**Hand-over after the customer visit: 12 kV substation rooms**

The customer builds small industrial substations and wants an indoor, fully insulated ring main unit. It takes in one three-phase cable feed, meters it for the utility and passes it on to one outgoing cable. Incoming and outgoing sides must each clear faults, isolate and earth. Volume: 300 a year.

- **Ratings:** 12 kV, 630 A, 50 Hz. Break 20 kA, carry 20 kA for 4 s, make on 50 kA peak. Withstand 42 kV for a minute and 75 kV impulse. Earth circuit 17.4 kA for 2 s.
- **Room:** 2,500 mm long, 1,000 deep with handles, 2,300 high. The doorway is 1,000 wide, and no single load may exceed 350 kg.
- **Environment:** unheated and damp, with condensation at night. IP4X. No fluorinated gas.
- **Safety:** gas from an internal arc may leave only into the closed space behind. High-voltage rooms open only when dead, cable rooms only when earthed. A live incoming cable must not be earthable. Isolating and earthing speed must not depend on the operator.
- **Service:** nobody on site can service high-voltage switching parts. Everything else is reached from the front.
- **Supply:** the room has no other power for controls.
- **Utility's meter:** 3 kg, 100 V and 5 A, read from the front, behind seals.

It must fit:
- single-core cables, 32 mm over the sheath, from below, with screened connectors for EN 50181 type C;
- two floor channels 630 mm apart, M12 bolts, level within 1 mm;
- the site's earth bar: 40 mm wide, 13.5 mm holes 20 and 60 mm from the end;
- the customer's spares: 48 mm instruments (IEC 61554) and 22 mm lamps.

The maker is a switchgear builder with its own sheet-metal shop. It won't make a hardened blanking die for fewer than 5,000 pieces a year.

---

## What 12 kV in a damp room asks for

- **Current.** 240 mm² of copper carries 630 A at 2.6 A/mm². At 20 kA that is 83 A/mm², which heats the bar by at least 138 K in 4 s.
- **Fault force.** With phases 150 mm apart, 50 kA peak gives 2 × 10⁻⁷ × 50,000² / 0.15 = 3.3 kN per metre of bar.
- **Damp and no service.** The switching parts go into welded tanks of dry air, 0.02 MPa above atmosphere and sealed for life.
- **Gas load.** A breaker tank's side has 0.70 m², so the filling pushes on it with 14 kN.

## Choices that set the layout

| Question | Taken | Rejected, and why |
|---|---|---|
| Insulation of the switches | Dry air in sealed tanks | Open cubicles: condensation settles on the insulators, and the 87 mm isolating gap would have to grow |
| Phases in a breaker panel | One behind another | Side by side, with 125 mm from pole centre to tank: 2 × 150 + 2 × 125 + 9 = 559 mm a panel, and a 2,518 mm line |
| Delivery | Four panels, joined on site | Outgoing and voltage panels on one tank: about 300 + 260 = 560 kg |
| Isolating and earthing | One blade set with three positions | Two switches: they need an interlock to stop both being closed |
| Closing the breaker | Charged spring | Solenoid: 27 J in 21 ms is 1.3 kW, against a 300 W control supply |

## Four panels in 2,240 mm

From the left: outgoing breaker (420 mm), voltage transformer (600), metering (800), incoming breaker (420). Rubber-coned couplers join the busbars of neighbouring tanks as the panels are pushed together.

Metering stays in air, because the utility must reach its transformers. Its 800 mm is the sum of 2 × 147 for the plug-in terminals, 2 × 133 for links and 240 across a current transformer. Bare metal keeps 130 mm from the side sheets.

Neighbouring tanks stand 4 mm apart. Two 100 × 30 mm ribs on each side hold their combined bulge to an estimated 3.1 mm, still to be measured.

## Breaking 20 kA

Each phase has a vacuum interrupter cast in epoxy. A 36 mm crank moves its drive yoke 12.5 mm: 9 mm of gap and 3.5 mm of wipe. The contact spring (200 N/mm) is compressed 5 mm when open and 8.5 mm when closed, so it presses with 1,700 N.

The closing spring goes from 390 to 1,310 N over 56 mm, which stores 48 J. Three contact springs take 14 J and the opening spring about 13 J. A 40 W gear motor turns the cam shaft at 25 × 17/70 = 6 rpm and charges the spring through 190° in about 5 s. A hand shaft drives the same wheel.

## One blade, three positions

Paired 30 × 4 mm blades swing 55° from open to the live contact, or 55° the other way to earth. Two handle inputs drive one slotted plate, which admits only one crank pin at a time. A shared toggle spring with about 18 J throws the blades home.

## Doors that wait for earth

- An eccentric on the earthing input lifts the cable door's bolt by 12 mm. Without the door, a shutter blocks the handle.
- A cam on the isolating input and a jaw on the breaker's link stop either from moving at the wrong time.
- Capacitive taps feed live-line indicators. These release the incoming earthing lock and the lower metering door only when all three phases are dead.

## The arc's way out

An arc bursts a scored foil in the tank's floor. Gas enters a chamber behind the cable room and tears open a 0.8 mm flap to the rear. The flap's vents are 0.9 mm high, to stop a 1 mm wire.

All sides are cut alike for joining, so each end wall has nine spare slots of 15 × 10 mm. Open, they would admit a wire, and three of them would let a breaker tank's gas out sideways. M8 bolts shut them, with 24 mm steel washers inside, where gas presses them home; plugs would blow out. Spare wire bridges fill each end wall's four rivet holes.

## Pieces, materials and processes

| Pieces | Material | Process | What it asks of the shape |
|---|---|---|---|
| Frames, doors, covers, boxes | Steel DC01, mostly 2 mm | Laser, brake, powder coat | Slots and keyholes that absorb weld error |
| Tanks | Stainless 304, 2.5 mm | Laser, brake, weld | One wrapper for roof, fronts, step and floor; flat sides and back |
| Bushings, pole housings | Cast epoxy | Pressure gelation round the live parts | Metal keyed into the resin |
| Instrument transformers | Cast epoxy | Vacuum casting round cores and coils | Steel base with anchor holes |
| Busbars, links | Copper ETP | Sawn or laser-cut, epoxy-coated | Bare laps |
| Blades | Copper ETP | Compound die | 5,400 a year justify the tool |
| Insulating shafts, rods, pole cranks | G10 laminate | Sawn, turned, milled | Flats or a hexagon for torque |
| Shaft sleeves | PA6-GF30 | Injection moulding | Bore drafted from both ends |
| Drive plates | S235; breaker front plate S355 | Laser, reaming | Bores for bushes and pins in flat plates |
| Closing cam; gears | 16MnCr5; 42CrMo4 | Milled; hobbed; hardened | Cam hub on two flats; gears bored for one-way clutches |

Bought: cable connectors, couplers, relays, instruments, locks, gear motors, coils, clutches, dampers and seals. The door cutouts are 45 mm square and 22.5 mm round for the customer's spares.

## Order of assembly

1. Weld the tank with its back open; fit the bushings and most barriers.
2. Build disconnector and breaker as one module and slide it in from the rear.
3. Weld the back on, leak-test, fill, and set the tank on its frame. An end panel's outer joint slots are bolted shut first.
4. Build the drives on the tank's front; add side cheeks and instrument box.
5. Join the panels; fit earth bar, the rubber plates over its slots, rear sheets, wiring, doors and covers.

## Check against the brief

| Target | Verdict |
|---|---|
| 2,500 × 1,000 × 2,300 mm | Met: 2,251 × 906 × 2,060 over bolt heads and handles |
| 1,000 mm doorway | Met: the widest panel is 800 mm |
| 350 kg a load | To be weighed: about 300 kg for the heaviest panel, 1,150 kg in all |
| 630 A; 20 kA breaking and for 4 s; 50 kA making | To be type-tested. As its resistance climbs, a bar at 20 °C reaches about 203 °C in 4 s, and a loaded one more: whether its epoxy bears that has to be worked out first, or the bars thickened |
| 42 kV and 75 kV | To be type-tested; the impulse rating rests on the laminate barriers |
| Earth circuit, 17.4 kA for 2 s | Missed: the 120 mm² strap carries 145 A/mm² and heats by over 210 K, past the 160 °C that PVC insulation bears |
| IP4X | Missed: each cable door leaves an open 12 mm slot above it for lifting off. The end walls' slots and rivet holes are shut |
| No fluorinated gas | Met: dry air and vacuum |
| Damp room | To be tested: sealed tanks, and a 50 W heater in each panel |
| Arc gas to the rear | Missed: a cable room has no outlet to the rear. At each seam between panels, seven open joint slots and the gap round the earth bar let gas from a breaker's tank or from metering into a neighbour's cable room, and out to the front above its door. Tanks and metering are to be type-tested, with every joint slot bolted shut |
| Door and earthing interlocks | Met for the cable doors: the bolt leaves 1.5 mm of lift, and the studs need 5.9 mm to come out. Missed in part elsewhere: the incoming breaker can be closed while the metering door stands open, and the earthing lock stays open once it is slid back |
| Speed independent of operator | Met only with a loose handle that has a quarter turn of lost motion in its head; that handle is still to be designed |
| Service | Missed in part: tanks need no opening, and drives, fuses and voltage transformers are reached from the front, but the current transformers and their bars come out to the rear |
| Own control supply | To be tested, and missed with the store empty: 220 V from the voltage transformer, 48 V from a power unit; with the busbar dead, control lasts only as long as the unit's store |
| Utility's meter | Missed in part: window, 100 V and 5.25 A at 630 A from 600/5 A transformers, and a hanger whose two M5 screws bear 15 N each from its 3 kg, but the doors have only locks, with no eyes for the utility's seals |
| Cables, channels, spares | Met for cables and spares: 32 mm bores, type C cones, 45 and 22.5 mm cutouts. The channels' M12 bolts fit 14 mm holes 630 mm apart, but a 1 mm step between panels isn't shown: the seams' M8 bolts just allow it, with 0.5 mm of play in each of two 9 mm holes, but the bus couplers' 18 mm pins have none in their 18 mm sockets, so shims under the panels must be laid out |
| Site's earth bar | Met for a straight 5 mm bar: width and holes match, and the end wall's 15 mm slot leaves 6.5 mm in front of our own bar, where 12 mm would leave 3.5 mm. The rubber plate over the slot is cut round the site's bar, whose thickness the customer has yet to confirm |
| Blanking dies | Met: only the blade has a hardened one, for 18 × 300 = 5,400 a year against 5,000 |

## Weak spots

- Closing has about 5 J to spare at a friction of 0.1 and stalls above 0.14. Every breaker needs a timing test.
- A trip during closing acts only once the cam has run off. That delay has to be worked out and added to the fault's clearing time.
- The trip latch falls in only 0.75° before the lever's end of travel. The tolerances of cam, links and latch must be summed against it before release.
- The foil's 0.16 MPa is calculated. Each lot needs a burst test.
- Press fits on the drive's cranks and levers are light, and an instrument door forced against its stop strains the box's lip, which needs a stiffener behind the hinges.

## To do next

None of this is in the model that follows; all of it and the handle hold up its release.

1. Fit a stronger closing spring, sized on measured friction, and recheck latch and motor: a stalled breaker can't trip.
2. Add a one-way relief flap from each cable room to the rear, sized by an arc test in which the end walls' rubber covers must hold too.
3. Let trapped keys keep both feeders isolated while the lower metering door is open, and a spring close the earthing lock.
4. Power relays and trip releases from the fault current; add a battery socket for the live-line indicators, which feed the locks.
5. Use 185 mm² earth straps with larger lugs, for (120/185)² = 0.42 of the heat. Their M10 bolts at the main bar, wider bends and ties have to be laid out.
6. Secure cranks and levers with retaining rings.
7. Fit rubber lips over the cable doors, shaped to give way as a door lifts by 12 mm, and insulating boots on metering's bare laps, shaped to pass the bars and leads.
8. Add forward-facing bolts for the current transformers and their bars, and a removable meter-room back that item 3's keys also lock.
9. Add seal eyes to the metering doors, placed so that a seal's wire holds each door or its lock shut.
10. Bolt the seven open joint slots at each seam shut under wide steel washers, and close the inner walls round the earth bar with split steel plates.

design.py (build123d, millimetres) builds the pieces and their assembly, and ends with product, the parts list, where each made piece names the folder of its shop programs. Part 1 of 7:

FILE: design.py
"""Four-panel 12 kV gas-insulated ring main unit: outgoing breaker, voltage transformer, metering, incoming breaker."""

from collections import defaultdict
from dataclasses import dataclass
from functools import cache
from math import acos, asin, atan2, cos, degrees, dist, hypot, pi, radians, sin, sqrt, tan

from build123d import *


def polar(r, angle, about=(0, 0)):
    return (about[0] + r * cos(radians(angle)), about[1] + r * sin(radians(angle)))


def heading(start, end):
    return degrees(atan2(end[1] - start[1], end[0] - start[0]))


def grid(us, vs):
    return [(u, v) for u in us for v in vs]


def both(size, about=0):
    return (about - size, about + size)


def facing(way, *point):
    return Plane(point, z_dir=way).location


UP, DOWN, RIGHT, LEFT, REAR, FORE = (0, 0, 1), (0, 0, -1), (1, 0, 0), (-1, 0, 0), (0, 1, 0), (0, -1, 0)


# ---------------------------------------------------------------- sizes: fits and threads
TIGHT, RUN = 0.03, 0.05  # what a shaft has over or under its reamed hole
DOWEL_HOLE = {8: 7.97, 10: 9.97}  # undersize reamers for bought dowels
PITCH = {4: 0.7, 5: 0.8, 6: 1, 8: 1.25, 10: 1.5, 12: 1.5, 16: 2, 20: 1.5, 22: 1.5, 70: 2}
POINT = 0.3  # length of a drill's point, in diameters
DRAFT = 1

# ---------------------------------------------------------------- sizes: enclosure
# In a panel, x runs from its centre line, y from the front of its frame, z from the floor.
DEPTH, BODY_H, BOX_H, HEADER_H = 850, 1650, 350, 60
TOP = BODY_H + BOX_H
SHEET, WALL = 2, 2.5  # enclosure, tanks
POST, PLINTH = 30, 80
DOOR, DOOR_GAP = 20, 2  # how far doors and covers stand proud, and short of the panel's edge
TANK_Y, STEP_Y = 210, 320  # the tank's upper and lower front


@dataclass(frozen=True)
class Panel:
    kind: str
    width: float
    floor: float  # underside of the tank
    partition: float  # back of the cable room

    @property
    def half(self):
        return self.width / 2

    @property
    def inner(self):  # inside of the tank's side wall
        return self.half - SHEET - WALL

    @property
    def bushings(self):
        return self.floor + 125

    @property
    def step(self):
        return self.floor + 255

    @property
    def switch(self):
        return self.floor + 527

    @property
    def door_top(self):
        return self.step - 13

    @property
    def gauge(self):
        return (78 - self.half, INDICATOR_Z)

    @property
    def valve(self):
        return (148 - self.half, INDICATOR_Z)


FEEDER, VT = Panel("Feeder", 420, 505, 322), Panel("VT", 600, 770, 600)
METER_W = 800
OUT_X, VT_X = FEEDER.half, FEEDER.width + VT.half
METER_X = FEEDER.width + VT.width + METER_W / 2
LENGTH = 2 * FEEDER.width + VT.width + METER_W
IN_X = LENGTH - FEEDER.half

JOINT_Y = 65
JOINT_SLOTS = grid([JOINT_Y], (95, 398, 700, 1003, 1304, 1572)) + [(356, 95), (795, 95), (795, 398)]
JOINT_BOLTS = [JOINT_SLOTS[1], JOINT_SLOTS[2]]
PARTITION_BOLTS = grid([344], (55, 257, 458))
PORT_AT, PORT_D = (245, 166), 100  # round cable port in a feeder's sides; its neighbour's plain side shuts the inner one
EARTH_BAR, EARTH_BAR_AT, EARTH_BAR_END = (5, 40), (74, 48), 40
EARTH_SLOT, EARTH_SLOT_AT = (15, 42), (72.5, 48)  # leaves 6.5 in front of the bar, for the site's own
ANCHORS = grid([17], (130, 760))
FLANGE_HOLE = 18  # screws and studs in a post's flange, from the panel's edge
SEAT_STUDS_Y, CHEEK_STUDS, BOX_SCREWS_Y, REAR_SCREW = (400, 780), 120, (40, 170), 60
BRIDGE_Y, BRIDGES_Z, BRIDGE_PITCH = 152, (918, 1330), 72
EDGE_SCREW, COVER_SCREW = 13, 34  # from the panel's edge; from the cover's top and bottom
DOOR_BOTTOM, DOOR_STUD, DOOR_TONGUE = 82, 40, 82
STUD_NECK, STUD_HEAD, KEY_SLOT, KEY_HOLE, KEY_RISE = 5, 10, 8, 13, 8  # 1.5 of play a side for the welded, painted frame
DOOR_LIFT = KEY_RISE + (KEY_HOLE - STUD_NECK) / 2
RELIEF_EDGE, RELIEF_H, RELIEF_LAP, RELIEF_T, RELIEFS_Z, VENT = 60, 260, 15, 0.8, (230, 1780), (64, 0.9)
HANDLE_OUT, HANDLE_RIVET = 32, (59, 11)
PLATE, PLATE_Z = (134, 82), 180
PLATE_HOLES = grid(both(PLATE[0] / 2 - 5), both(PLATE[1] / 2 - 5))
SIGN_SIDE, SIGN_Z = 188, 578
LUG_Y, LUG_H, LUG_T = 505, 40, 6
LUG_EYES, LUG_HOLES, LUG_BOLTS = grid(both(72), [21]), grid((-196, 0, 196), [12]), grid(both(146), [11])
CABLE_X, CABLE_Y, CABLE_D, SHELF_Z = (-110, 0, 110), 185, 32, 300
GLAND_OPENING, GLAND_LAP, GLAND_T = (280, 60), 18, 4
CLAMP_BOLTS, CLAMP_DROP, SHELF_W, SHELF_WINDOW, RING_CT_FEET = both(55), 30, 150, (50, 20), both(60)

BOX_D, BOX_SLOPE, BOX_LIP = 275, 3, 25
WIRE_PORT, WIRE_PORT_AT = (130, 54), (94, 52)
HEADER_SCREW = (80, 23)
RAIL_L, RAILS_Z, TERMINALS, TERMINAL_PITCH, CONTROL_BREAKER_X = 340, (110, 240), (240, 44, 47), 6.2, 120
LOOM_HOLE, TIE_HOLE, TIE_HOLES = (65, 112), 6.5, both(7)
FLOOR_TIE, COIL_TIES, BREAKER_TIE, SWITCH_TIE = (-50, 100), grid([55], (-35, 35)), (165, -280), (143, 95)
LOOM_BAR, TIE_REACH, SIDE_BAR, BOX_BAR, DOOR_BAR = (260, 12, 12), 90, (115, 480), (170, 1850), (60, 1830)
EARTH_STUD, HEATER, HEATER_AT, HEATER_SCREWS = (92, 1965), (120, 60, 28), (-100, 380), grid(both(68), [0])
BOX_DOOR_Z, BOX_HINGES, BOX_LOCK = (1657, 1998), (1722, 1931), (58, 1827)
HINGE_IN, HINGE_OUT, HINGE_H, HINGE_SCREW, DOOR_SWING = 2, 2, 30, 13, 120
METER_Z, METER_PITCH, METER_BEZEL, METER_CUTOUT = 1945, 66, 48, 45  # IEC 61554
RELAY_Z, RELAY_CUTOUT = 1859, (148, 66)
LAMP_Z, LAMPS_X, DEVICE_HOLE = 1717, (-90, -30, 30, 90), 22.5  # IEC 60947-5-1
LINK_Z, LINKS_X, LINK_CUTOUT, SELECTOR_X = 1777, (-90, -30), (13, 32), 60
POWER_Z, POWER_CUTOUT, POWER_SCREWS = 1817, (148, 112), grid(both(80), both(25))
INDICATOR_Z, LIVE_X, FAULT_X, INDICATOR_CUTOUT = 1582, -20, 120, (92, 45)
INDICATOR, SOCKET_D = (100, 52, 8), 9
PHASE_LAMPS, TEST_SOCKETS, STATE_LAMPS = grid((-28, -14, 0), [8]), grid((-28, -14, 0), [-10]), grid((16, 26, 36), [-2])
INDICATOR_WALL, INDICATOR_DEEP, INDICATOR_RESTS = 2, 17, grid((-38, 0, 38), both(18))
PCB, PCB_CORNER, PCB_Z, PLUG_AT, PLUG_WINDOW = (87, 40, 1.6), 2, 0, (21, 9), (40, 15)
SLIDE_LOCK_AT, SLIDE_LOCK_CUTOUT, SLIDE_LOCK_SCREWS, SLIDE_LOCK_TRAVEL = (-95, 904), (102, 30), both(60), 20
FLAP_HOLE, GUARD_HOLE, FLAG_HOLE, GAUGE_HOLE, SIGHT_HOLE = 36, 30, 25, 70, 66
FLAP_PIVOT, GUARD_PIVOT, LID_SWING = (19, 7), (28, 8), 100

# Metering panel
METER_DOOR_W, METER_LIP = METER_W - 2 * POST - 6, 26
UPPER_DOOR_Z, LOWER_DOOR_Z, METER_SILL = (1355, 1997), (107, 1352), 104
UPPER_HINGES, LOWER_HINGES = (1480, 1678, 1876), (330, 730, 1130)
LATCH_X, UPPER_LATCHES, LOWER_LATCHES, LATCH_CUTOUT = 318, (1677,), (509, 950), (23, 82)
STRIKER_X, UPPER_STRIKER, LOWER_STRIKER, STRIKER_SCREWS = 358, 1506, 828, both(10)
HANDLE_LOCK_AT, HANDLE_LOCK_CUTOUT, HANDLE_HUB = (298, 729), (56, 86), (-8, 14)
WINDOW, WINDOW_Z = (516, 316), 1722
METER_CONTROLLER, METER_LIVE = (-52, 1421), (39, 1421)
METER_ROOM_Y, METER_ROOM_Z, BOARD_Y, BOARD, BOARD_Z = 141, 1368, 135, (680, 560, 6), 1680
METER_HOLE, METER_STRIP, METER_HEATER = (-298, 80), (210, 72), (250, 380)
METER_TIE, CONDUIT_TIES, DOOR_EARTHS = (-20, 45), grid((-220, 10), [119]), {"upper": (-348, 1450), "lower": (-348, 700)}
METER_BARS, UPPER_DOOR_BAR, LOWER_DOOR_BARS = [(85, 1530), (110, 1150), (150, 540)], (-310, 1515), grid((-170, 130), [860])
BOARD_SCREWS = grid(both(320), both(260))
HANGERS_X, HANGER, HANGER_Z, HANGER_SCREWS = both(123), (50, 256), 1776, both(113)
TAIL_PITCH, TAIL_TIE, TAIL_LOOP, TAIL_END = 36, 1720, [(16, 1752), (44, 1756), (66, 1715)], (90, 1590)
TEST_BLOCK, TEST_BLOCK_Z, TEST_BLOCK_SCREWS = (320, 84, 42), 1542, both(150)

# ---------------------------------------------------------------- sizes: tank and main circuit
POLE_PITCH = 150
PHASES_Y = (530 - POLE_PITCH, 530, 530 + POLE_PITCH)
BAR_W, BAR_T, BAR_EDGE, BAR_CORNER, BAR_BEND = 30, 8, 2, 6, 10  # 240 mm2; bars, links, droppers and blades are epoxy-coated but for their contact faces
BUS_Z, BUS_BOLT = 1580, 97.5  # the bar's bolt, from the inside of the wall
BUS_SOCKETS = grid((-POLE_PITCH, 0, POLE_PITCH), [0])
BUS_SCREWS = grid(both(110), both(36))
BUS_FLANGE, BUS_HOLE, BUS_CONE, BUS_CUP, BUS_PIN = (436, 96), 59, (44, 32, 52.5), (50, 45, 22), 18
SEAT_BORE, BUS_RING, BUS_GASKET, BUS_BACK = 70, (83, 73), (4, 3), 36  # the gasket: as cut, and squeezed
CONE_SQUEEZE, BAYONET, BAYONET_TURN = 0.6, (68, 16), 90  # what rubber has over its cone; a plug's lugs
BARRIER_T, BARRIER_PAD, BARRIER_Z = 3, 31, -63  # over the busbars' axis; along a cable bushing
STUB_SHEDS, STUB_BOLT = range(-110, -29, 20), -147  # from the seam: bare metal keeps 130 from the side sheet
STUB_BOLTS, TERMINATION_L = both(METER_W / 2 + STUB_BOLT), 175
GASKET, FLANGE, SEAT_T = 2, 14, 10
CONE_C = (46, 56, 90, 70)  # EN 50181 outer cone C: tip, foot, length, collar
CONE_FOOT, BUSHING_HOLE, BUSHING_CORE = 32, 64, 25
CABLE_SEAT_Y, CABLE_SEAT, CABLE_WALL_HOLE, CLAMP_T = STEP_Y - SEAT_T, (324, 120), 76, 8
BUSHING_SCREWS = grid(both(92), both(48))
BUSHING_STOP, BUS_STOP = BUS_RING[1] - 1, 15  # lands that limit the gaskets' squeeze
SCREEN_D, SCREEN_T, SCREEN_Z, TAP_TAB = 46, 0.8, (-14, 32), (6.3, 55)
SIDE_RIB, RIB_Y, SIDE_RIBS_Z = (615, 100, 30), 525, {"Feeder": (905, 1250), "VT": (1080, 1330)}
RIB, BACK_RIBS_X, VT_BACK_RIB, VT_BACK_RIBS_Z = (480, 70, 14), both(80), (584, 70, 14), (1060, 1360)  # on the tanks' backs
CROSS_RIB, ROOF_RIBS_Y, FLOOR_RIB_Y, FRONT_RIB_Z = (584, 40, 20), (430, 640), 585, 1470  # on the VT tank's wide faces
DISC_Y, DISC_HOLE, DISC_D, DISC_SCORE, DISC_T, DISC_WEB = 700, 100, 130, 94, 0.4, 0.1
BLADE_R, BLADE_T, BLADE_CLAMP, SWITCH_STEP = 139, 4, 90, 55
TONGUE_R, DISC_STACK, BLADE_NIP = 137, 4, 0.6
BLADE_OPEN = 90 + SWITCH_STEP
EARTHED_AT = polar(BLADE_R, BLADE_OPEN + SWITCH_STEP)
EARTH_RAIL_AT, EARTH_RAIL_SCREW = (-140, -100), -140  # its top face, and its front screw, below the disconnector shaft
EARTH_BOSS, EARTH_BOSS_OUT, LUG_PALM = (EARTH_RAIL_AT[0], EARTH_RAIL_SCREW), 30, 3
HEX, HEX_EDGE, EYE_D, TIE_ROD_D, TIE_ROD_DROP, LAP_DROP, VT_TIE_ROD = 36, 4, 72, 25, 80, 125, 205
FRAME_L, END_PLATE_W, END_PLATE_T = 585, 330, 5
BREAKER_Z, POLE_Z = 1500, 1200
GAP, CRANK_R, ROD_L, CRANK_OPEN, BREAKER_SWING = 9, 36, 64, 40, 35
POLE_FLANGE, POLE_SCREWS, POLE_RAIL = (84, 100), grid(both(62), both(22)), (25, 40)
RAIL_EDGE = 3.5
BOTTLE_D, BOTTLE_H, CAP_T, CONTACT_D, CONTACT_T, CONTACT_Z = 72, 122, 3, 44, 8, 44
STEM_D, STEM_END, STEM_TOP, BELLOWS_Z, YOKE_Z, YOKE_D = 18, (22, 19), 137, 76, 190, 36
BRAID_WINDOW, GUIDE_T, BOLT_SOCKET = BAR_W + 3, 5, (8, 6)
BREAKER_BAR, BEARING_WALL, BEARING_WALL_T = (44, 36), (-105, 105, 170, 515), 10  # the shaft: round, and across its flats
WALL_BUSH, WALL_BUSH_BEAD = (BREAKER_BAR[0] + 0.2, 48, 54), 0.4  # bore, seat, flange
DROPPER, DROPPER_X, BRAID_BOLT = (20, 16), 70, 220


def rod_drop(off_centre):
    """From the breaker shaft down to the yoke's pin, with the crank so many degrees short of dead centre."""
    return CRANK_R * cos(radians(off_centre)) + sqrt(ROD_L**2 - (CRANK_R * sin(radians(off_centre))) ** 2)


YOKE_PIN = BREAKER_Z - POLE_Z - rod_drop(CRANK_OPEN)
STROKE = rod_drop(CRANK_OPEN - BREAKER_SWING) - rod_drop(CRANK_OPEN)  # 9 of gap and 3.5 of wipe
CT_BODY, CT_FOOT, BASE_T, CT_BOLT, CT_SCREWS = (170, 124), 150, 10, 120, grid(both(100), both(40))
CT_SHELF_Z, CT_SHELF_T = BUS_Z - CT_FOOT - BASE_T, 3
POST_D, POST_SHED, POST_H, POST_LAP, INSERT_D, INSERT_DEEP = 56, 76, 135, 14, 25, 26
POST_TOP = BUS_Z - CT_SHELF_Z + POST_LAP
VT_BODY, VT_ELEMENTS, VT_COIL_Z, VT_BARRELS, VT_SCREWS = (340, 220, 220), both(82), 140, grid((-164, 0, 164), [222]), grid(both(210), both(100))
VT_Y, VT_RAIL, FUSE = 450, (450, 40, 15), (25, 195)
VT_FOOT = SHEET + VT_RAIL[2] + BASE_T
HV_LEAD_D, HV_TIES = 14, [(PHASES_Y[1], 1180), (400, 820)]

# ---------------------------------------------------------------- sizes: drives
# Seen from the front: x to the right and y up from the switch or breaker shaft, z forward from the tank's front face.
INPUTS, SWITCH_FLAG, SIGHT = [(70, 80), (70, -80)], (110, 0), (-115, -43)
CHARGE_PORT, CLOSE_BUTTON, TRIP_BUTTON = (138, -195), (57, -175), (107, -100)
BREAKER_FLAG, CHARGE_FLAG = (26, -44), (84, -216)
FACE_Z = TANK_Y + DOOR
SIGHT_END = FACE_Z - 9
PLATE_T, REAR_Z, FRONT_Z, FLAG_Z, BUSH_FLANGE = 5, 56, 160, 222, 2
REAR_IN, FRONT_OUT = REAR_Z + PLATE_T, FRONT_Z + PLATE_T
PHASES_Z = [TANK_Y - y for y in PHASES_Y]
FRAME_FRONT, FRAME_REAR = PHASES_Z[1] + FRAME_L / 2, PHASES_Z[1] - FRAME_L / 2
SHAFT_D, JOURNAL_D, PIVOT_D, SPINDLE_D, CROSS_PIN_Z = 20, 16, 10, 6, -52
LARGE_HUB, MIDDLE_HUB, SMALL_HUB = (19, 16.5), (15, 12), (9, 7)  # diameter, and across its two flats
INPUT_HEX, CRANK_HEX, KEY_HEX, INPUT_TAIL = 17, 16, 13, 15
BEARING_SEAT, BEARING_BORE, CLUTCH_BORE, CLUTCH_SEAT = SHAFT_D + 0.012, 42, 46.98, 12  # m5, H7, N7, h6
SWITCH_PILLARS, BREAKER_PILLARS = [(-55, 0), (135, -118), (135, 118)], grid(both(150), (-296, 28))
INPUT_SWING = 180 - SWITCH_STEP  # the pin enters and leaves its slot along it
SLOT_ANGLE, SLOT_R = heading((0, 0), INPUTS[0]) + SWITCH_STEP / 2, hypot(*INPUTS[0]) * cos(radians(SWITCH_STEP / 2))
INPUT_PIN = polar(hypot(*INPUTS[0]) * sin(radians(SWITCH_STEP / 2)), SLOT_ANGLE + 90)
INPUT_REST = SLOT_ANGLE + 90
TOGGLE_R, TOGGLE_LAG = 32, 100  # the toggle crank trails the input crank
TOGGLE_REST = INPUT_REST - TOGGLE_LAG
SLOTTED_Z, INPUT_CRANK_Z, TOGGLE_Z, TOGGLE_SPRING_Z, BOLT_Z, SECTOR_Z = 70, 79, 44, 28, 195, 165.5
ECCENTRIC, ECCENTRIC_D, BOLT_GUIDES, SECTOR_TEETH = polar(7, 180 + INPUT_SWING / 2), 34, (-62, -108), 55
BOLT_LIFT, BOLT_PLAY, GUIDE_D = -2 * ECCENTRIC[1], 1.5, 6
INPUT_END, SHUTTER_DROP, HANDLE_HOLE = 215, 12, 22  # shutters pass before the earthing input's end
SLIDES_Z, SHUTTER_Z, LOCK_SHUTTER_Z = BOLT_Z + 5.4, INPUT_END + 1, INPUT_END + 4.5
LOCK_CAM, LOCK_CAM_T, JAW = (52, 30), 8, 36.2  # over its corners and across its flats
MODULE, BACKLASH, PINION_TEETH, WHEEL_TEETH, HAND_SIDE = 2, 0.08, 17, 70, 27
GEAR_CENTRES, MOTOR_SIDE = MODULE * (PINION_TEETH + WHEEL_TEETH) / 2, HAND_SIDE + 33 * 360 / WHEEL_TEETH
CAM_AT = polar(GEAR_CENTRES, HAND_SIDE + 180, CHARGE_PORT)
MOTOR_AT = polar(GEAR_CENTRES, MOTOR_SIDE, CAM_AT)
MOTOR_SCREWS, MOTOR_SPIGOT = [(-14, 26), (-14, -26), (-36, 0)], 40  # the pinion passes the spigot's hole
LEVER_R, LINK_L, ROLLER_D, CHARGED, CAM_RISE, CAM_TIP = 60, 184, 24, 190, (200, 330), 343
ROCKER_AT, LEVER_PIN = (0, -LINK_L), polar(LEVER_R, -BREAKER_SWING / 2)
GEAR_Z, FINGER_Z, CAM_Z, CAM_T, LINK_T, LATCH_LEVER_Z, SPRING_CRANK_Z = 38, 84, 108, 12, 4, 178, 166
LATCH_ARM, LATCH_D, LATCH_BITE, LATCH_TILT, BUTTON_STROKE = 30, 12, 3.5, 52, 10
CLOSE_LATCH, TRIP_LATCH = [(x + LATCH_ARM, y) for x, y in (CLOSE_BUTTON, TRIP_BUTTON)]
LATCH_SWING = degrees(asin(BUTTON_STROKE / LATCH_ARM))
COIL_AT, COIL_W, COIL_SCREWS, COIL_STROKE = (18, 14), 34, [(-12, 8), (12, 32)], 5.6  # from the latch
LATCH_SPRING_AT = (18, -32)
CLOSING_PIN, OPENING_PIN, HOOK_D, HOOK_W = polar(28, 180), polar(42, 280), 10, 7
AUX_SCREWS, AUX_Z = grid([28], both(10)), SECTOR_Z + 3  # from the shaft that works the switch
ROLLER_AT, ROLLER_STROKE, FEELER_SCREWS = 41, 6, grid([68], both(16))  # of what the spring crank presses, from the cam shaft
FEELERS = {"Charge switch": 168 - CHARGED, "Counter": -90}  # their directions
CLOSING_POST, OPENING_POST, SPRING_STANDOFF, OPENING_STANDOFF = (-166, CAM_AT[1]), (-158, -60), 34, 30
CLOSING_SPRING_Z, OPENING_SPRING_Z = FRONT_OUT + SPRING_STANDOFF, REAR_IN + OPENING_STANDOFF


# Springs: active coils and free length
CONTACT_SPRING, CLOSING_SPRING, OPENING_SPRING, TOGGLE_SPRING = (3, 47), (21, 191), (23, 147), (26, 185)
LATCH_SPRING, BUTTON_SPRING, BELLOWS = (14, 30), (5, 24), (16, 47.5)
HOOKED = {"Closing spring": (44, 6.5), "Opening spring": (29, 4.5), "Toggle spring": (30, 5)}  # outside diameter and wire


def catch(centre, latch):
    """Radius and direction of the corner with which an arm, turning clockwise, lands on a half-shaft."""
    far = dist(centre, latch)
    r = far - LATCH_BITE
    return r, heading(centre, latch) + degrees(acos((r**2 + far**2 - (LATCH_D / 2) ** 2) / (2 * r * far)))


OVERTRAVEL = 0.75  # past the trip half-shaft, so that it can fall in
TRIP_ARM_R, TRIP_ARM = catch((0, 0), TRIP_LATCH)[0], catch((0, 0), TRIP_LATCH)[1] - BREAKER_SWING + OVERTRAVEL
BUFFER_D = 24
BUFFER_AT = polar(BUFFER_D / 2 + 11, BREAKER_SWING / 2 + 90, polar(LEVER_R, BREAKER_SWING / 2))
DAMPER_R, DAMPER_STROKE, DAMPER_SEAT, DAMPER_L, DAMPER_BLOCK = 90, 12, 14, 80, (40, 20)  # the long arm lands on it
LEVER_LIE = 30  # turns the main lever's length along x
WEIGHT_R, WEIGHT_SPAN, FLYWHEEL_D = 140, (160, 208), 110  # on the main lever and the cam shaft: they set the contacts' speeds


# ---------------------------------------------------------------- sketches and features
def discs(d, spots=((0, 0),)):
    with BuildSketch() as sketch:
        with Locations(*spots):
            Circle(d / 2)
    return sketch.sketch


def boxes(w, h, spots=((0, 0),), r=0):
    with BuildSketch() as sketch:
        with Locations(*spots):
            RectangleRounded(w, h, r) if r else Rectangle(w, h)
    return sketch.sketch


def rect(u0, u1, v0, v1, r=0):
    return boxes(abs(u1 - u0), abs(v1 - v0), [((u0 + u1) / 2, (v0 + v1) / 2)], r)


def slots(length, width, spots, angle=0):
    with BuildSketch() as sketch:
        with Locations(*spots):
            SlotOverall(length, width, rotation=angle)
    return sketch.sketch


def hexagon(across_flats, angle=0, r=0):
    with BuildSketch() as sketch:
        RegularPolygon(across_flats / 2, 6, major_radius=False, rotation=angle)
        if r:
            fillet(sketch.vertices(), r)
    return sketch.sketch


def two_flats(d, across, r=0):
    with BuildSketch() as sketch:
        Circle(d / 2)
        Rectangle(d + 2, across, mode=Mode.INTERSECT)
        if r:
            fillet(sketch.vertices().filter_by(lambda corner: abs(corner.Y) > across / 4), r)
    return sketch.sketch


def outline(points):
    """A polygon; a third number rounds that corner."""
    corners = [p[:2] for p in points]
    if sum(a[0] * b[1] - a[1] * b[0] for a, b in zip(corners, corners[1:] + corners[:1])) < 0:
        corners.reverse()
    with BuildSketch() as sketch:
        Polygon(*corners, align=None)
        for u, v, r in (p for p in points if len(p) == 3):
            fillet(sketch.vertices().sort_by_distance((u, v, 0))[0], r)
    return sketch.sketch


def arm(d0, end, d1, start=(0, 0)):
    """A lever's outline: two round ends and their tangents."""
    way, spread = heading(start, end), degrees(acos((d0 - d1) / 2 / dist(start, end)))
    near = [polar(d0 / 2, way + a, start) for a in (spread, 180, -spread)]
    far = [polar(d1 / 2, way + a, end) for a in (-spread, 0, spread)]
    with BuildSketch() as sketch:
        with BuildLine():
            ThreePointArc(*near)
            Line(near[2], far[0])
            ThreePointArc(*far)
            Line(far[2], near[0])
        make_face()
    return sketch.sketch


def strip(points, t, r=None):
    """Section of bent sheet. The points follow the face that is outside at the first bend; r is the inside radius."""
    r = r or t
    ways = [heading(a, b) for a, b in zip(points, points[1:])]
    turns = [(b - a + 180) % 360 - 180 for a, b in zip(ways, ways[1:])]
    side = 90 if turns[0] > 0 else -90
    face, back = [points[0]], [polar(t, ways[0] + side, points[0])]
    for point, way, turn in zip(points[1:], ways, turns):
        outside = turn * side > 0
        face.append((*point, r + t * outside))
        back.append((*polar(t / cos(radians(turn / 2)), way + turn / 2 + side, point), r + t * (not outside)))
    return outline(face + [points[-1], polar(t, ways[-1] + side, points[-1])] + back[::-1])


def gear(teeth):
    """Involute spur gear, 20 degrees, with a tooth on +x."""
    pitch = MODULE * teeth / 2
    base, root, tip = pitch * cos(radians(20)), pitch - 1.25 * MODULE, pitch + MODULE

    def half_tooth(r):
        roll = acos(min(base / r, 1))
        return degrees((pi * MODULE / 2 - BACKLASH) / (2 * pitch) + tan(radians(20)) - radians(20) - tan(roll) + roll)

    edges = []
    for middle in (k * 360 / teeth for k in range(teeth)):
        for side in (-1, 1):
            flank = [polar(r, middle + side * half_tooth(r)) for r in (max(base, root), pitch, tip)]
            edges.append(Edge.make_three_point_arc(*flank))
            if base > root:
                edges.append(Edge.make_line(polar(root, middle + side * half_tooth(root)), flank[0]))
        edges.append(Edge.make_three_point_arc(*(polar(tip, middle + side * half_tooth(tip)) for side in (-1, 0, 1))))
        edges.append(Edge.make_line(polar(root, middle + half_tooth(root)), polar(root, middle + 360 / teeth - half_tooth(root))))
    return Face(Wire(edges))


def pad(sketch, start, end, axis="z", mode=Mode.ADD):
    """Extrudes along an axis; the sketch's u and v are the two other axes, in alphabetical order."""
    low, high = sorted((start, end))
    plane = {"x": Plane.YZ.offset(low), "y": Plane.XZ.offset(-high), "z": Plane.XY.offset(low)}[axis]
    extrude((plane * sketch).faces(), high - low, dir=plane.z_dir, mode=mode)


def cut(sketch, start, end, axis="z"):
    pad(sketch, start, end, axis, Mode.SUBTRACT)


def drafted(sketch, start, end, mode=Mode.ADD, r=0):
    """Extrudes along z, narrowing by a moulding's draft; r rounds the far end."""
    for face in (Plane.XY.offset(start) * sketch).faces():
        extrude(face, abs(end - start), dir=UP if end > start else DOWN, taper=DRAFT, mode=mode)
        if r:
            fillet(edges(Select.LAST).filter_by_position(Axis.Z, *both(0.01, end)), r)


def turn(points, at=Location(), mode=Mode.ADD):
    """Revolves a half section of (diameter, z) or (diameter, z, corner radius) about z."""
    section = Plane.XZ * outline([(d / 2, *rest) for d, *rest in points])
    revolve((at * section).faces(), Axis.Z.located(at), mode=mode)


def shaft(start, *steps, lead=0.5):
    """Revolves a stepped shaft from z = start through steps of (diameter, end), with both ends chamfered."""
    points, z = [], start
    for d, end in steps:
        points += [(d, z), (d, end)]
        z = end
    first, last = steps[0][0], steps[-1][0]
    turn([(0, start), (first - 2 * lead, start), (first, start + lead), *points[1:-1], (last, z - lead), (last - 2 * lead, z), (0, z)])


def mill_flats(across, start, end):
    cut(boxes(40, 10, grid([0], both(across / 2 + 5))), start, end)


def tap_drill(d):
    return round(d - PITCH[d] + 0.01, 1)


def tap(d, depth, mouth, way):
    """A blind tapped hole from its mouth along a way: the thread, two pitches of core hole, and the drill's point."""
    core, floor = tap_drill(d), depth + 2 * PITCH[d]
    turn([(0, 0), (d, 0), (d, depth), (core, depth), (core, floor), (0, floor + POINT * core)], facing(way, *mouth), Mode.SUBTRACT)


def blended(sketch, r):
    """Rounds an outline's inside corners."""
    face = sketch.face()
    inside = [v for v in face.outer_wire().vertices() if sum(face.is_inside(polar(0.1, a, (v.X, v.Y))) for a in range(2, 360, 5)) > 37]
    return Sketch([face.fillet_2d(r, inside)])


def pan(width, height, depth, t):
    """A door or cover with four folded edges: its face on y = 0, its lower edge on z = 0."""
    half, bend, corner = width / 2, 2 * t, 2 * t + 0.5
    pad(rect(bend - half, half - bend, bend, height - bend), 0, t, "y")
    pad(strip([(-half, depth), (-half, 0), (half, 0), (half, depth)], t), corner, height - corner)
    pad(strip([(depth, 0), (0, 0), (0, height), (depth, height)], t), corner - half, half - corner, "x")


def above(spots, level):
    """Heights over the floor, measured from a piece's lower edge instead."""
    return [(u, z - level) for u, z in spots if z > level]


def about(centre, spots):
    return [(centre[0] + u, centre[1] + v) for u, v in spots]


def flat(sketch, t):
    with BuildPart() as piece:
        pad(sketch, 0, t)
    return piece.part


def tube(outside, inside, length):
    return flat(discs(outside) - discs(inside), length)


def other_hand(left):
    with BuildPart() as piece:
        mirror(left, Plane.YZ)
    return piece.part


# ---------------------------------------------------------------- standard parts
SPANNER = {6: 10, 8: 13, 10: 16}


def hex_bolt(d, length):
    across, high = SPANNER[d], {6: 4, 8: 5.3, 10: 6.4}[d]
    with BuildPart() as piece:
        turn([(0, 0), (1.2 * across, 0), (1.2 * across, high - 0.06 * across), (across - 0.2, high), (0, high)])
        pad(hexagon(across), 0, high, mode=Mode.INTERSECT)
        pad(discs(d), -length, 0)
    return piece.part


def hex_nut(d):
    return flat(hexagon(SPANNER[d]) - discs(d), {6: 5.2, 8: 6.8, 10: 8.4}[d])


def pan_screw(d, length):
    head, high = {4: (8, 3.1), 4.8: (9.1, 3.98), 5: (9.5, 3.7), 6: (12, 4.6)}[d]
    with BuildPart() as piece:
        turn([(0, -length), (d, -length), (d, 0), (head, 0), (head, high, 0.55 * high), (0, high)])
        cut(boxes(0.9 * d, 0.2 * d) + boxes(0.2 * d, 0.9 * d), high / 2, high)
    return piece.part


def cap_screw(d, length):
    with BuildPart() as piece:
        shaft(-length, (d, 0), (SPANNER[d], d))
        cut(hexagon(d - 2), 0.45 * d, d)
    return piece.part


WASHER = {8: (18, 2), 10: (23, 2.5)}
WIDE_WASHER = (24, 8.4, 2)  # outside, inside, thickness


def combi(screw, d, length):
    """A screw with a captive conical washer, whose underside is on z = 0."""
    across, thick = WASHER[d]
    with BuildPart() as piece:
        add(Pos(0, 0, thick) * screw(d, length))
        pad(discs(across), 0, thick)
    return piece.part


def rivet(d, grip):
    head, high = 1.75 * d, 0.6 * d
    with BuildPart() as piece:
        turn([(0, -grip - high), (head, -grip - high, 0.55 * d), (head, -grip), (d, -grip), (d, 0), (head, 0), (head, high, 0.55 * d), (0, high)])
    return piece.part


def pin(d, length):
    with BuildPart() as piece:
        shaft(0, (d, length))
    return piece.part


def weld_screw(length):
    """Its head is seal-welded inside the tank, whose outer face is on z = 0."""
    with BuildPart() as piece:
        shaft(-WALL - 3.5, (18, -WALL), (8, length - WALL))
    return piece.part


def flanged_bush(bore):
    """The flange lies on z = 0, the sleeve below it; the bore is E7, the outside s6."""
    inside, outside, top = bore + 0.06, bore + 4.04, BUSH_FLANGE - 0.1
    with BuildPart() as piece:
        turn([(inside, -PLATE_T), (outside, -PLATE_T), (outside, 0), (bore + 10, 0), (bore + 10, top), (inside, top)])
    return piece.part


def e_clip(groove, outside):
    return flat(discs(outside) - discs(groove) - rect(0, outside, *both(0.4 * groove)), 0.7)


@cache
def make_bolt_m8x12():
    return hex_bolt(8, 12)


@cache
def make_bolt_m8x16():
    return hex_bolt(8, 16)


@cache
def make_bolt_m8x25():
    return combi(hex_bolt, 8, 25)


@cache
def make_bolt_m8x120():
    return combi(hex_bolt, 8, 120)


@cache
def make_bolt_m10x20():
    return hex_bolt(10, 20)


@cache
def make_bolt_m10x25():
    return combi(hex_bolt, 10, 25)


@cache
def make_bolt_m10x30():
    return combi(hex_bolt, 10, 30)


@cache
def make_cap_screw_m8x35():
    return combi(cap_screw, 8, 35)


@cache
def make_nut_m8():
    return hex_nut(8)


@cache
def make_nut_m10():
    return hex_nut(10)


@cache
def make_wide_washer():
    return tube(*WIDE_WASHER)


@cache
def make_screw_m4x6():
    return pan_screw(4, 6)


@cache
def make_screw_m4x10():
    return pan_screw(4, 10)


@cache
def make_screw_m5x10():
    return pan_screw(5, 10)


@cache
def make_screw_m5x16():
    return pan_screw(5, 16)


@cache
def make_cover_screw():
    return pan_screw(6, 12)


@cache
def make_sheet_screw():
    return pan_screw(4.8, 9.5)


@cache
def make_board_screw():
    return pan_screw(4.8, 16)


@cache
def make_rivet_4x4():
    return rivet(4, 4)


@cache
def make_dowel_8x16():
    return pin(8, 16)


@cache
def make_dowel_8x32():
    return pin(8, 32)


@cache
def make_dowel_10x20():
    return pin(10, 20)


@cache
def make_dowel_10x30():
    return pin(10, 30)


@cache
def make_short_stud():
    return weld_screw(16)


@cache
def make_bush_16():
    return flanged_bush(JOURNAL_D)


@cache
def make_bush_20():
    return flanged_bush(SHAFT_D)


@cache
def make_clip_5():
    return e_clip(5, 11)


@cache
def make_bearing_outer_ring():
    return tube(42, 27.4, 12)


@cache
def make_bearing_inner_ring():
    return tube(27, SHAFT_D, 12)


# ---------------------------------------------------------------- lower frames, cheeks, covers, cable doors
BEND, CORNER, LEG = 2 * SHEET, 2 * SHEET + 0.5, 10  # outside radius; where a flange ends; a flange's root in the flat
BACK = DEPTH - SHEET


def side_holes(top):
    """What every side has, so that any two panels can be coupled."""
    cut(slots(15, 10, [s for s in JOINT_SLOTS if s[1] < top]), 0, SHEET, "x")
    cut(discs(9, PARTITION_BOLTS), 0, SHEET, "x")
    cut(boxes(*EARTH_SLOT, [EARTH_SLOT_AT], 1), 0, SHEET, "x")
    cut(discs(14, ANCHORS), 0, SHEET)


def door_studs(p):
    return (DOOR_BOTTOM + DOOR_STUD, p.door_top - DOOR_STUD)


def rear_screws(top):
    return (REAR_SCREW, top - REAR_SCREW) if top < TOP else (REAR_SCREW, TOP / 3, 2 * TOP / 3, top - REAR_SCREW)


def frame_side(p):
    """The left one: its outer face on x = 0."""
    seat, relief = p.floor - BEND, p.floor - BEND - 3
    with BuildPart() as piece:
        pad(outline([(BEND, BEND), (BACK - BEND, BEND), (BACK - BEND, seat), (STEP_Y + 3, seat), (STEP_Y + 3, relief),
                     (STEP_Y - 1, relief), (STEP_Y - 1, p.step - 1), (BEND, p.step - 1)]), 0, SHEET, "x")
        pad(strip([(0, LEG), (0, 0), (POST, 0)], SHEET), CORNER, p.step - 1)
        pad(strip([(0, BACK - LEG), (0, BACK), (POST, BACK)], SHEET), CORNER, p.floor - CORNER)
        pad(strip([(0, LEG), (0, 0), (POST, 0)], SHEET), CORNER, BACK - CORNER, "y")
        pad(strip([(0, p.floor - LEG), (0, p.floor), (POST, p.floor)], SHEET), STEP_Y + 3, BACK - CORNER, "y")
        side_holes(p.step)
        if p is FEEDER:
            cut(discs(PORT_D, [PORT_AT]), 0, SHEET, "x")
        cut(discs(9, grid([FLANGE_HOLE], SEAT_STUDS_Y)), p.floor - SHEET, p.floor)
        cut(discs(3.8, grid([FLANGE_HOLE], rear_screws(p.floor))), BACK - SHEET, BACK, "y")
        for z in door_studs(p):  # keyholes
            cut(slots(KEY_RISE + STUD_NECK, KEY_SLOT, [(EDGE_SCREW, z + KEY_RISE / 2)], 90) + discs(KEY_HOLE, [(EDGE_SCREW, z + KEY_RISE)]), 0, SHEET, "y")
    return piece.part


def floor_pan(width, sill, cables=False):
    half = width / 2 - POST
    with BuildPart() as piece:
        pad(strip([(18, sill), (0, sill), (0, 0), (BACK, 0), (BACK, 25)], SHEET), -half, half, "x")
        if cables:
            cut(slots(*GLAND_OPENING, [(0, CABLE_Y)]), 0, SHEET)  # no steel rings a single phase
    return piece.part


def partition(p):
    half = p.half - SHEET
    with BuildPart() as piece:
        pad(strip([(-half, 40), (-half, 0), (half, 0), (half, 40)], SHEET), CORNER, p.floor - CORNER)
        pad(rect(*both(p.half - POST - 1), SHEET + 0.3, p.floor - 0.3), 0, SHEET, "y")  # keeps arc gas out of the cable room
        cut(discs(4, about(HEATER_AT, HEATER_SCREWS)), 0, SHEET, "y")
        if p is FEEDER:
            collars = about((-p.partition, 0), PARTITION_BOLTS)
            for s in (-1, 1):
                pad(discs(8 + SHEET, collars), s * (half - SHEET), s * (half - SHEET - 2), "x")
            cut(discs(8, collars), -half, half, "x")
            cut(boxes(38, 26, about((6 - p.partition, 0), [JOINT_SLOTS[6]])), -half, half, "x")  # clears a wide washer
    return piece.part


def reliefs(top):
    return grid([0], [z for z in RELIEFS_Z if z < top])


def rear_sheet(width, top):
    half = width / 2 - 3
    with BuildPart() as piece:
        pad(rect(-half, half, 2, top - 2, 2), 0, SHEET, "y")
        cut(discs(5.5, grid(both(width / 2 - FLANGE_HOLE), rear_screws(top))), 0, SHEET, "y")
        cut(boxes(width - 2 * RELIEF_EDGE, RELIEF_H, reliefs(top), 10), 0, SHEET, "y")
    return piece.part


def relief_flap(width):
    """Spot-welded along its top and tacked at its lower corners: an arc tears it open to the rear. Its vents stop a 1 mm wire."""
    columns = [80 * (k - (width // 110 - 1) / 2) for k in range(width // 110)]
    with BuildPart() as piece:
        pad(boxes(width - 2 * (RELIEF_EDGE - RELIEF_LAP), RELIEF_H + 2 * RELIEF_LAP, r=5), 0, RELIEF_T, "y")
        cut(boxes(*VENT, grid(columns, range(-70, 71, 20))), 0, RELIEF_T, "y")
    return piece.part


def cover_screws(p):
    return (p.step + COVER_SCREW, BODY_H - COVER_SCREW)


def cheek_studs(p):
    return (p.step + CHEEK_STUDS, BODY_H - CHEEK_STUDS)


def cheek(p):
    """Side of the drive room, the left one: its outer face on x = 0, the tank's step on z = 0."""
    high = BODY_H - p.step
    with BuildPart() as piece:
        pad(strip([(POST, 0), (0, 0), (0, TANK_Y), (POST, TANK_Y)], SHEET), 0, high - CORNER)
        pad(strip([(0, high - LEG), (0, high), (POST, high)], SHEET), CORNER, TANK_Y - CORNER, "y")
        cut(slots(15, 10, above(JOINT_SLOTS, p.step)), 0, SHEET, "x")
        cut(discs(4.1, above([(BRIDGE_Y, z) for middle in BRIDGES_Z for z in both(BRIDGE_PITCH / 2, middle)], p.step)), 0, SHEET, "x")
        cut(discs(8.7, above(grid([EDGE_SCREW], cover_screws(p)), p.step)), 0, SHEET, "y")
        cut(discs(9, above(grid([FLANGE_HOLE], cheek_studs(p)), p.step)), TANK_Y - SHEET, TANK_Y, "y")
        cut(discs(3.8, grid([FLANGE_HOLE], BOX_SCREWS_Y)), high - SHEET, high)
    return piece.part


def cover(p, slide_lock=False):
    low = p.step + 1
    switch, breaker = (0, p.switch - low), (0, BREAKER_Z - low)
    with BuildPart() as piece:
        pan(p.width - 2 * DOOR_GAP, BODY_H - low, DOOR, SHEET)
        cut(discs(6.6, above(grid(both(p.half - EDGE_SCREW), cover_screws(p)), low)), 0, SHEET, "y")
        cut(discs(GAUGE_HOLE, above([p.gauge], low)) + discs(SIGHT_HOLE, about(switch, [SIGHT])), 0, SHEET, "y")
        cut(discs(FLAP_HOLE, about(switch, INPUTS)) + discs(FLAG_HOLE, about(switch, [SWITCH_FLAG])), 0, SHEET, "y")
        cut(boxes(*INDICATOR_CUTOUT, [(LIVE_X, INDICATOR_Z - low)]), 0, SHEET, "y")
        if p is FEEDER:
            cut(boxes(*INDICATOR_CUTOUT, [(FAULT_X, INDICATOR_Z - low)]), 0, SHEET, "y")
            cut(discs(FLAP_HOLE, about(breaker, [CHARGE_PORT])) + discs(FLAG_HOLE, about(breaker, [BREAKER_FLAG, CHARGE_FLAG])), 0, SHEET, "y")
            cut(discs(GUARD_HOLE, about(breaker, [CLOSE_BUTTON, TRIP_BUTTON])), 0, SHEET, "y")
        if slide_lock:
            at = above([SLIDE_LOCK_AT], low)
            cut(boxes(*SLIDE_LOCK_CUTOUT, at) + discs(5.5, about(at[0], grid(SLIDE_LOCK_SCREWS, [0]))), 0, SHEET, "y")
    return piece.part


def cable_door(p):
    high = p.door_top - DOOR_BOTTOM
    with BuildPart() as piece:
        pan(p.width - 2 * DOOR_GAP, high, DOOR - 0.5, SHEET)
        pad(rect(*both(20, INPUTS[1][0]), LEG, DOOR_TONGUE, 2), high - SHEET, high)  # tongue under the door bolt and the shutter
        cut(discs(5.5, grid(both(p.half - EDGE_SCREW), [high - DOOR_STUD])), 0, SHEET, "y")
        cut(discs(4.1, grid(both(p.half - HANDLE_RIVET[0]), [high - HANDLE_RIVET[1]])), 0, SHEET, "y")
    return piece.part


def door_handle(p):
    """The door's face on y = 0, its top edge on z = 0."""
    half, out, top = p.half - 6, -HANDLE_OUT, SHEET
    with BuildPart() as piece:
        pad(strip([(0, -17), (0, top), (out, top), (out, -11)], SHEET), -half, half, "x")
        for s in (-1, 1):
            cut(outline([(s * half, -8), (s * (half - 45), out + 6), (s * (half - 45), out - 1), (s * (half + 1), out - 1), (s * (half + 1), -8)]), -12, top)
            cut(outline([(s * (half - 80), -11), (s * (half - 64), -4), (s * half, -4), (s * half, -11)]), out, out + SHEET, "y")
        cut(discs(4.1, grid(both(p.half - HANDLE_RIVET[0]), [-HANDLE_RIVET[1]])), -SHEET, 0, "y")
    return piece.part


@cache
def make_feeder_left_side():
    return frame_side(FEEDER)


@cache
def make_feeder_right_side():
    return other_hand(frame_side(FEEDER))


@cache
def make_vt_left_side():
    return frame_side(VT)


@cache
def make_vt_right_side():
    return other_hand(frame_side(VT))


@cache
def make_feeder_floor_pan():
    return floor_pan(FEEDER.width, PLINTH, cables=True)


@cache
def make_vt_floor_pan():
    return floor_pan(VT.width, PLINTH)


@cache
def make_feeder_partition():
    return partition(FEEDER)


@cache
def make_vt_partition():
    return partition(VT)


@cache
def make_feeder_rear_sheet():
    return rear_sheet(FEEDER.width, FEEDER.floor)


@cache
def make_feeder_relief_flap():
    return relief_flap(FEEDER.width)


@cache
def make_vt_rear_sheet():
    return rear_sheet(VT.width, VT.floor)


@cache
def make_vt_relief_flap():
    return relief_flap(VT.width)


@cache
def make_feeder_left_cheek():
    return cheek(FEEDER)


@cache
def make_feeder_right_cheek():
    return other_hand(cheek(FEEDER))


@cache
def make_vt_left_cheek():
    return cheek(VT)


@cache
def make_vt_right_cheek():
    return other_hand(cheek(VT))


@cache
def make_outgoing_cover():
    return cover(FEEDER)


@cache
def make_incoming_cover():
    return cover(FEEDER, slide_lock=True)


@cache
def make_vt_cover():
    return cover(VT)


@cache
def make_feeder_cable_door():
    return cable_door(FEEDER)


@cache
def make_vt_cable_door():
    return cable_door(VT)


@cache
def make_feeder_door_handle():
    return door_handle(FEEDER)


@cache
def make_vt_door_handle():
    return door_handle(VT)


@cache
def make_door_stud():
    """Hangs the cable door in a keyhole."""
    neck = DOOR - SHEET
    with BuildPart() as piece:
        shaft(0, (KEY_HOLE + 1, neck - 0.4), (STUD_NECK, neck + SHEET + 0.5), (STUD_HEAD, neck + SHEET + 3))
        cut(discs(5), 0, 10)
    return piece.part


@cache
def make_cover_standoff():
    """Welded to a cheek; the cover is screwed down on it."""
    with BuildPart() as piece:
        shaft(-SHEET, (8.5, 0), (12, DOOR - SHEET))
        cut(discs(6), DOOR - SHEET - 13, DOOR)
    return piece.part


@cache
def make_wire_bridge():
    """Riveted inside an end wall's cheek: it fills two rivet holes, and further wires can be tied to it."""
    end = BRIDGE_PITCH / 2 + 9
    with BuildPart() as piece:
        pad(strip([(-end, 0), (-26, 0), (-14, 12), (14, 12), (26, 0), (end, 0)], SHEET), -8, 8, "x")
        cut(discs(4.1, grid([0], both(BRIDGE_PITCH / 2))), 0, SHEET)
    return piece.part


@cache
def make_rating_plate():
    return flat(boxes(*PLATE, r=3) - discs(3.1, PLATE_HOLES), 1)


@cache
def make_hazard_sign():
    half = SIGN_SIDE / 2
    return flat(outline([(-half, 0, 9), (half, 0, 9), (0, half * sqrt(3), 11)]), 0.5)


def lug_outline(y=0, z=0):
    return [(y + 220, z), (y + 190, z + LUG_H, 6), (y - 190, z + LUG_H, 6), (y - 220, z)]

@cache
def make_end_sheet():
    """Hides the tank's outer wall; the tank's floor on z = 0."""
    p, top = FEEDER, BODY_H - FEEDER.floor
    step = p.step - p.floor + 1
    with BuildPart() as piece:
        pad(outline([(STEP_Y + 1, 1), (DEPTH, 1), (DEPTH, top), *lug_outline(LUG_Y, top), (TANK_Y + 1, top), (TANK_Y + 1, step), (STEP_Y + 1, step)]), 0, SHEET, "x")
        for d, spots in ((24, LUG_EYES), (11, LUG_HOLES), (9, LUG_BOLTS)):
            cut(discs(d, about((LUG_Y, top), spots)), 0, SHEET, "x")
    return piece.part


@cache
def make_port_cover():
    with BuildPart() as piece:
        turn([(0, 0), (92, 0), (92, -5), (PORT_D - 1, -5), (PORT_D + 1.4, -SHEET), (PORT_D, -SHEET), (PORT_D, 0), (112, 0), (112, 2, 1.5), (0, 2)])
    return piece.part


# ---------------------------------------------------------------- instrument boxes and headers
def roof_height(y):
    return BOX_H - y * tan(radians(BOX_SLOPE))


def instrument_box(p):
    half, bend = p.half, 2 * SHEET
    with BuildPart() as piece:
        pad(strip([(-half, BOX_H), (-half, 0), (half, 0), (half, BOX_H)], SHEET), bend + 0.5, BOX_D, "y")
        for s in (-1, 1):
            pad(strip([(s * half, LEG), (s * half, 0), (s * (half - BOX_LIP), 0)], SHEET), bend + 0.5, BOX_H - 1)
        pad(strip([(LEG, 0), (0, 0), (0, 16)], SHEET), *both(half - BOX_LIP - 0.5), "x")
        cut(outline([(0, BOX_H), (BOX_D, roof_height(BOX_D)), (BOX_D, BOX_H + 1), (0, BOX_H + 1)]), -half, half, "x")
        cut(boxes(*WIRE_PORT, [WIRE_PORT_AT], 18), -half, half, "x")
        cut(discs(5.5, grid(both(half - FLANGE_HOLE), BOX_SCREWS_Y)), 0, SHEET)
        cut(discs(5.5, above(grid([DOOR_GAP + HINGE_IN + HINGE_SCREW - half], BOX_HINGES), BODY_H)), 0, SHEET, "y")
        cut(discs(50, [(LOOM_HOLE[0] - half, LOOM_HOLE[1])]), 0, SHEET)  # loom to the drive room
        cut(discs(TIE_HOLE, about(FLOOR_TIE, grid([0], TIE_HOLES))), 0, SHEET)
    return piece.part


def box_roof(p):
    half, lip = p.half - SHEET, p.half - BOX_LIP - 0.5
    with BuildPart() as piece:
        pad(strip([(0, BOX_H - 18), (0, BOX_H), (BOX_D, roof_height(BOX_D)), (BOX_D, 2 * SHEET)], SHEET), -half, half, "x")
        cut(rect(lip, half, 0, 4) + rect(-half, -lip, 0, 4), BOX_H - 20, BOX_H)
        with Locations(*(Pos(0, 0, BOX_H) * at for at in header_screws(p.width, BOX_SLOPE))):
            Cylinder(1.9, 10, mode=Mode.SUBTRACT)
    return piece.part


def header_screws(width, slope):
    return [Rot(-slope, 0, 0) * Pos(x, HEADER_SCREW[1], SHEET) for x in both(width / 2 - HEADER_SCREW[0])]


def header(width, slope):
    with BuildPart() as piece:
        pad(strip([polar(32, -slope), (0, 0), (0, HEADER_H), (12, HEADER_H)], SHEET), *both(width / 2 - 0.5), "x")
        with Locations(*header_screws(width, slope)):
            Cylinder(2.75, 10, mode=Mode.SUBTRACT)
    return piece.part


def hinge_notches(width, heights):
    axis = HINGE_IN - width / 2
    cut(boxes(14, HINGE_H + 1, grid([axis - 2], heights)), 0, DOOR, "y")


def meter_row(p):
    count = 3 if p is FEEDER else 4
    return [(METER_PITCH * (k - (count - 1) / 2), METER_Z) for k in range(count)]


def instrument_door(p):
    (low, top), width = BOX_DOOR_Z, p.width - 2 * DOOR_GAP
    with BuildPart() as piece:
        pan(width, top - low, DOOR - 1, SHEET)
        hinge_notches(width, [z - low for z in BOX_HINGES])
        cut(boxes(METER_CUTOUT, METER_CUTOUT, above(meter_row(p), low)), 0, SHEET, "y")
        cut(boxes(19, 19, [(p.half - BOX_LOCK[0], BOX_LOCK[1] - low)], 4), 0, SHEET, "y")
        if p is FEEDER:
            cut(boxes(*RELAY_CUTOUT, [(0, RELAY_Z - low)]) + boxes(*LINK_CUTOUT, grid(LINKS_X, [LINK_Z - low])), 0, SHEET, "y")
            cut(discs(DEVICE_HOLE, grid(LAMPS_X, [LAMP_Z - low]) + [(SELECTOR_X, LINK_Z - low)]), 0, SHEET, "y")
        else:
            cut(boxes(*POWER_CUTOUT, [(0, POWER_Z - low)]) + discs(4.5, about((0, POWER_Z - low), POWER_SCREWS)), 0, SHEET, "y")
            cut(discs(DEVICE_HOLE, [(0, LAMP_Z - low)]), 0, SHEET, "y")
    return piece.part


@cache
def make_feeder_instrument_box():
    return instrument_box(FEEDER)


@cache
def make_vt_instrument_box():
    return instrument_box(VT)


@cache
def make_feeder_box_roof():
    return box_roof(FEEDER)


@cache
def make_vt_box_roof():
    return box_roof(VT)


@cache
def make_feeder_instrument_door():
    return instrument_door(FEEDER)


@cache
def make_vt_instrument_door():
    return instrument_door(VT)


@cache
def make_feeder_header():
    return header(FEEDER.width, BOX_SLOPE)


@cache
def make_vt_header():
    return header(VT.width, BOX_SLOPE)


@cache
def make_metering_header():
    return header(METER_W, 0)


@cache
def make_wire_port_cover():
    w, h = WIRE_PORT
    with BuildPart() as piece:
        pad(boxes(w + 14, h + 14, r=25), 0, 4)
        fillet(piece.edges().group_by(Axis.Z)[-1], 3)
        pad(boxes(w, h, r=18), -SHEET, 0)
        pad(boxes(w + 1.2, h + 1.2, r=18.6), -4, -SHEET)
        cut(boxes(w - 12, h - 12, r=12), 1, 4)
        cut(boxes(w - 6, h - 6, r=15), -4, -0.5)
    return piece.part
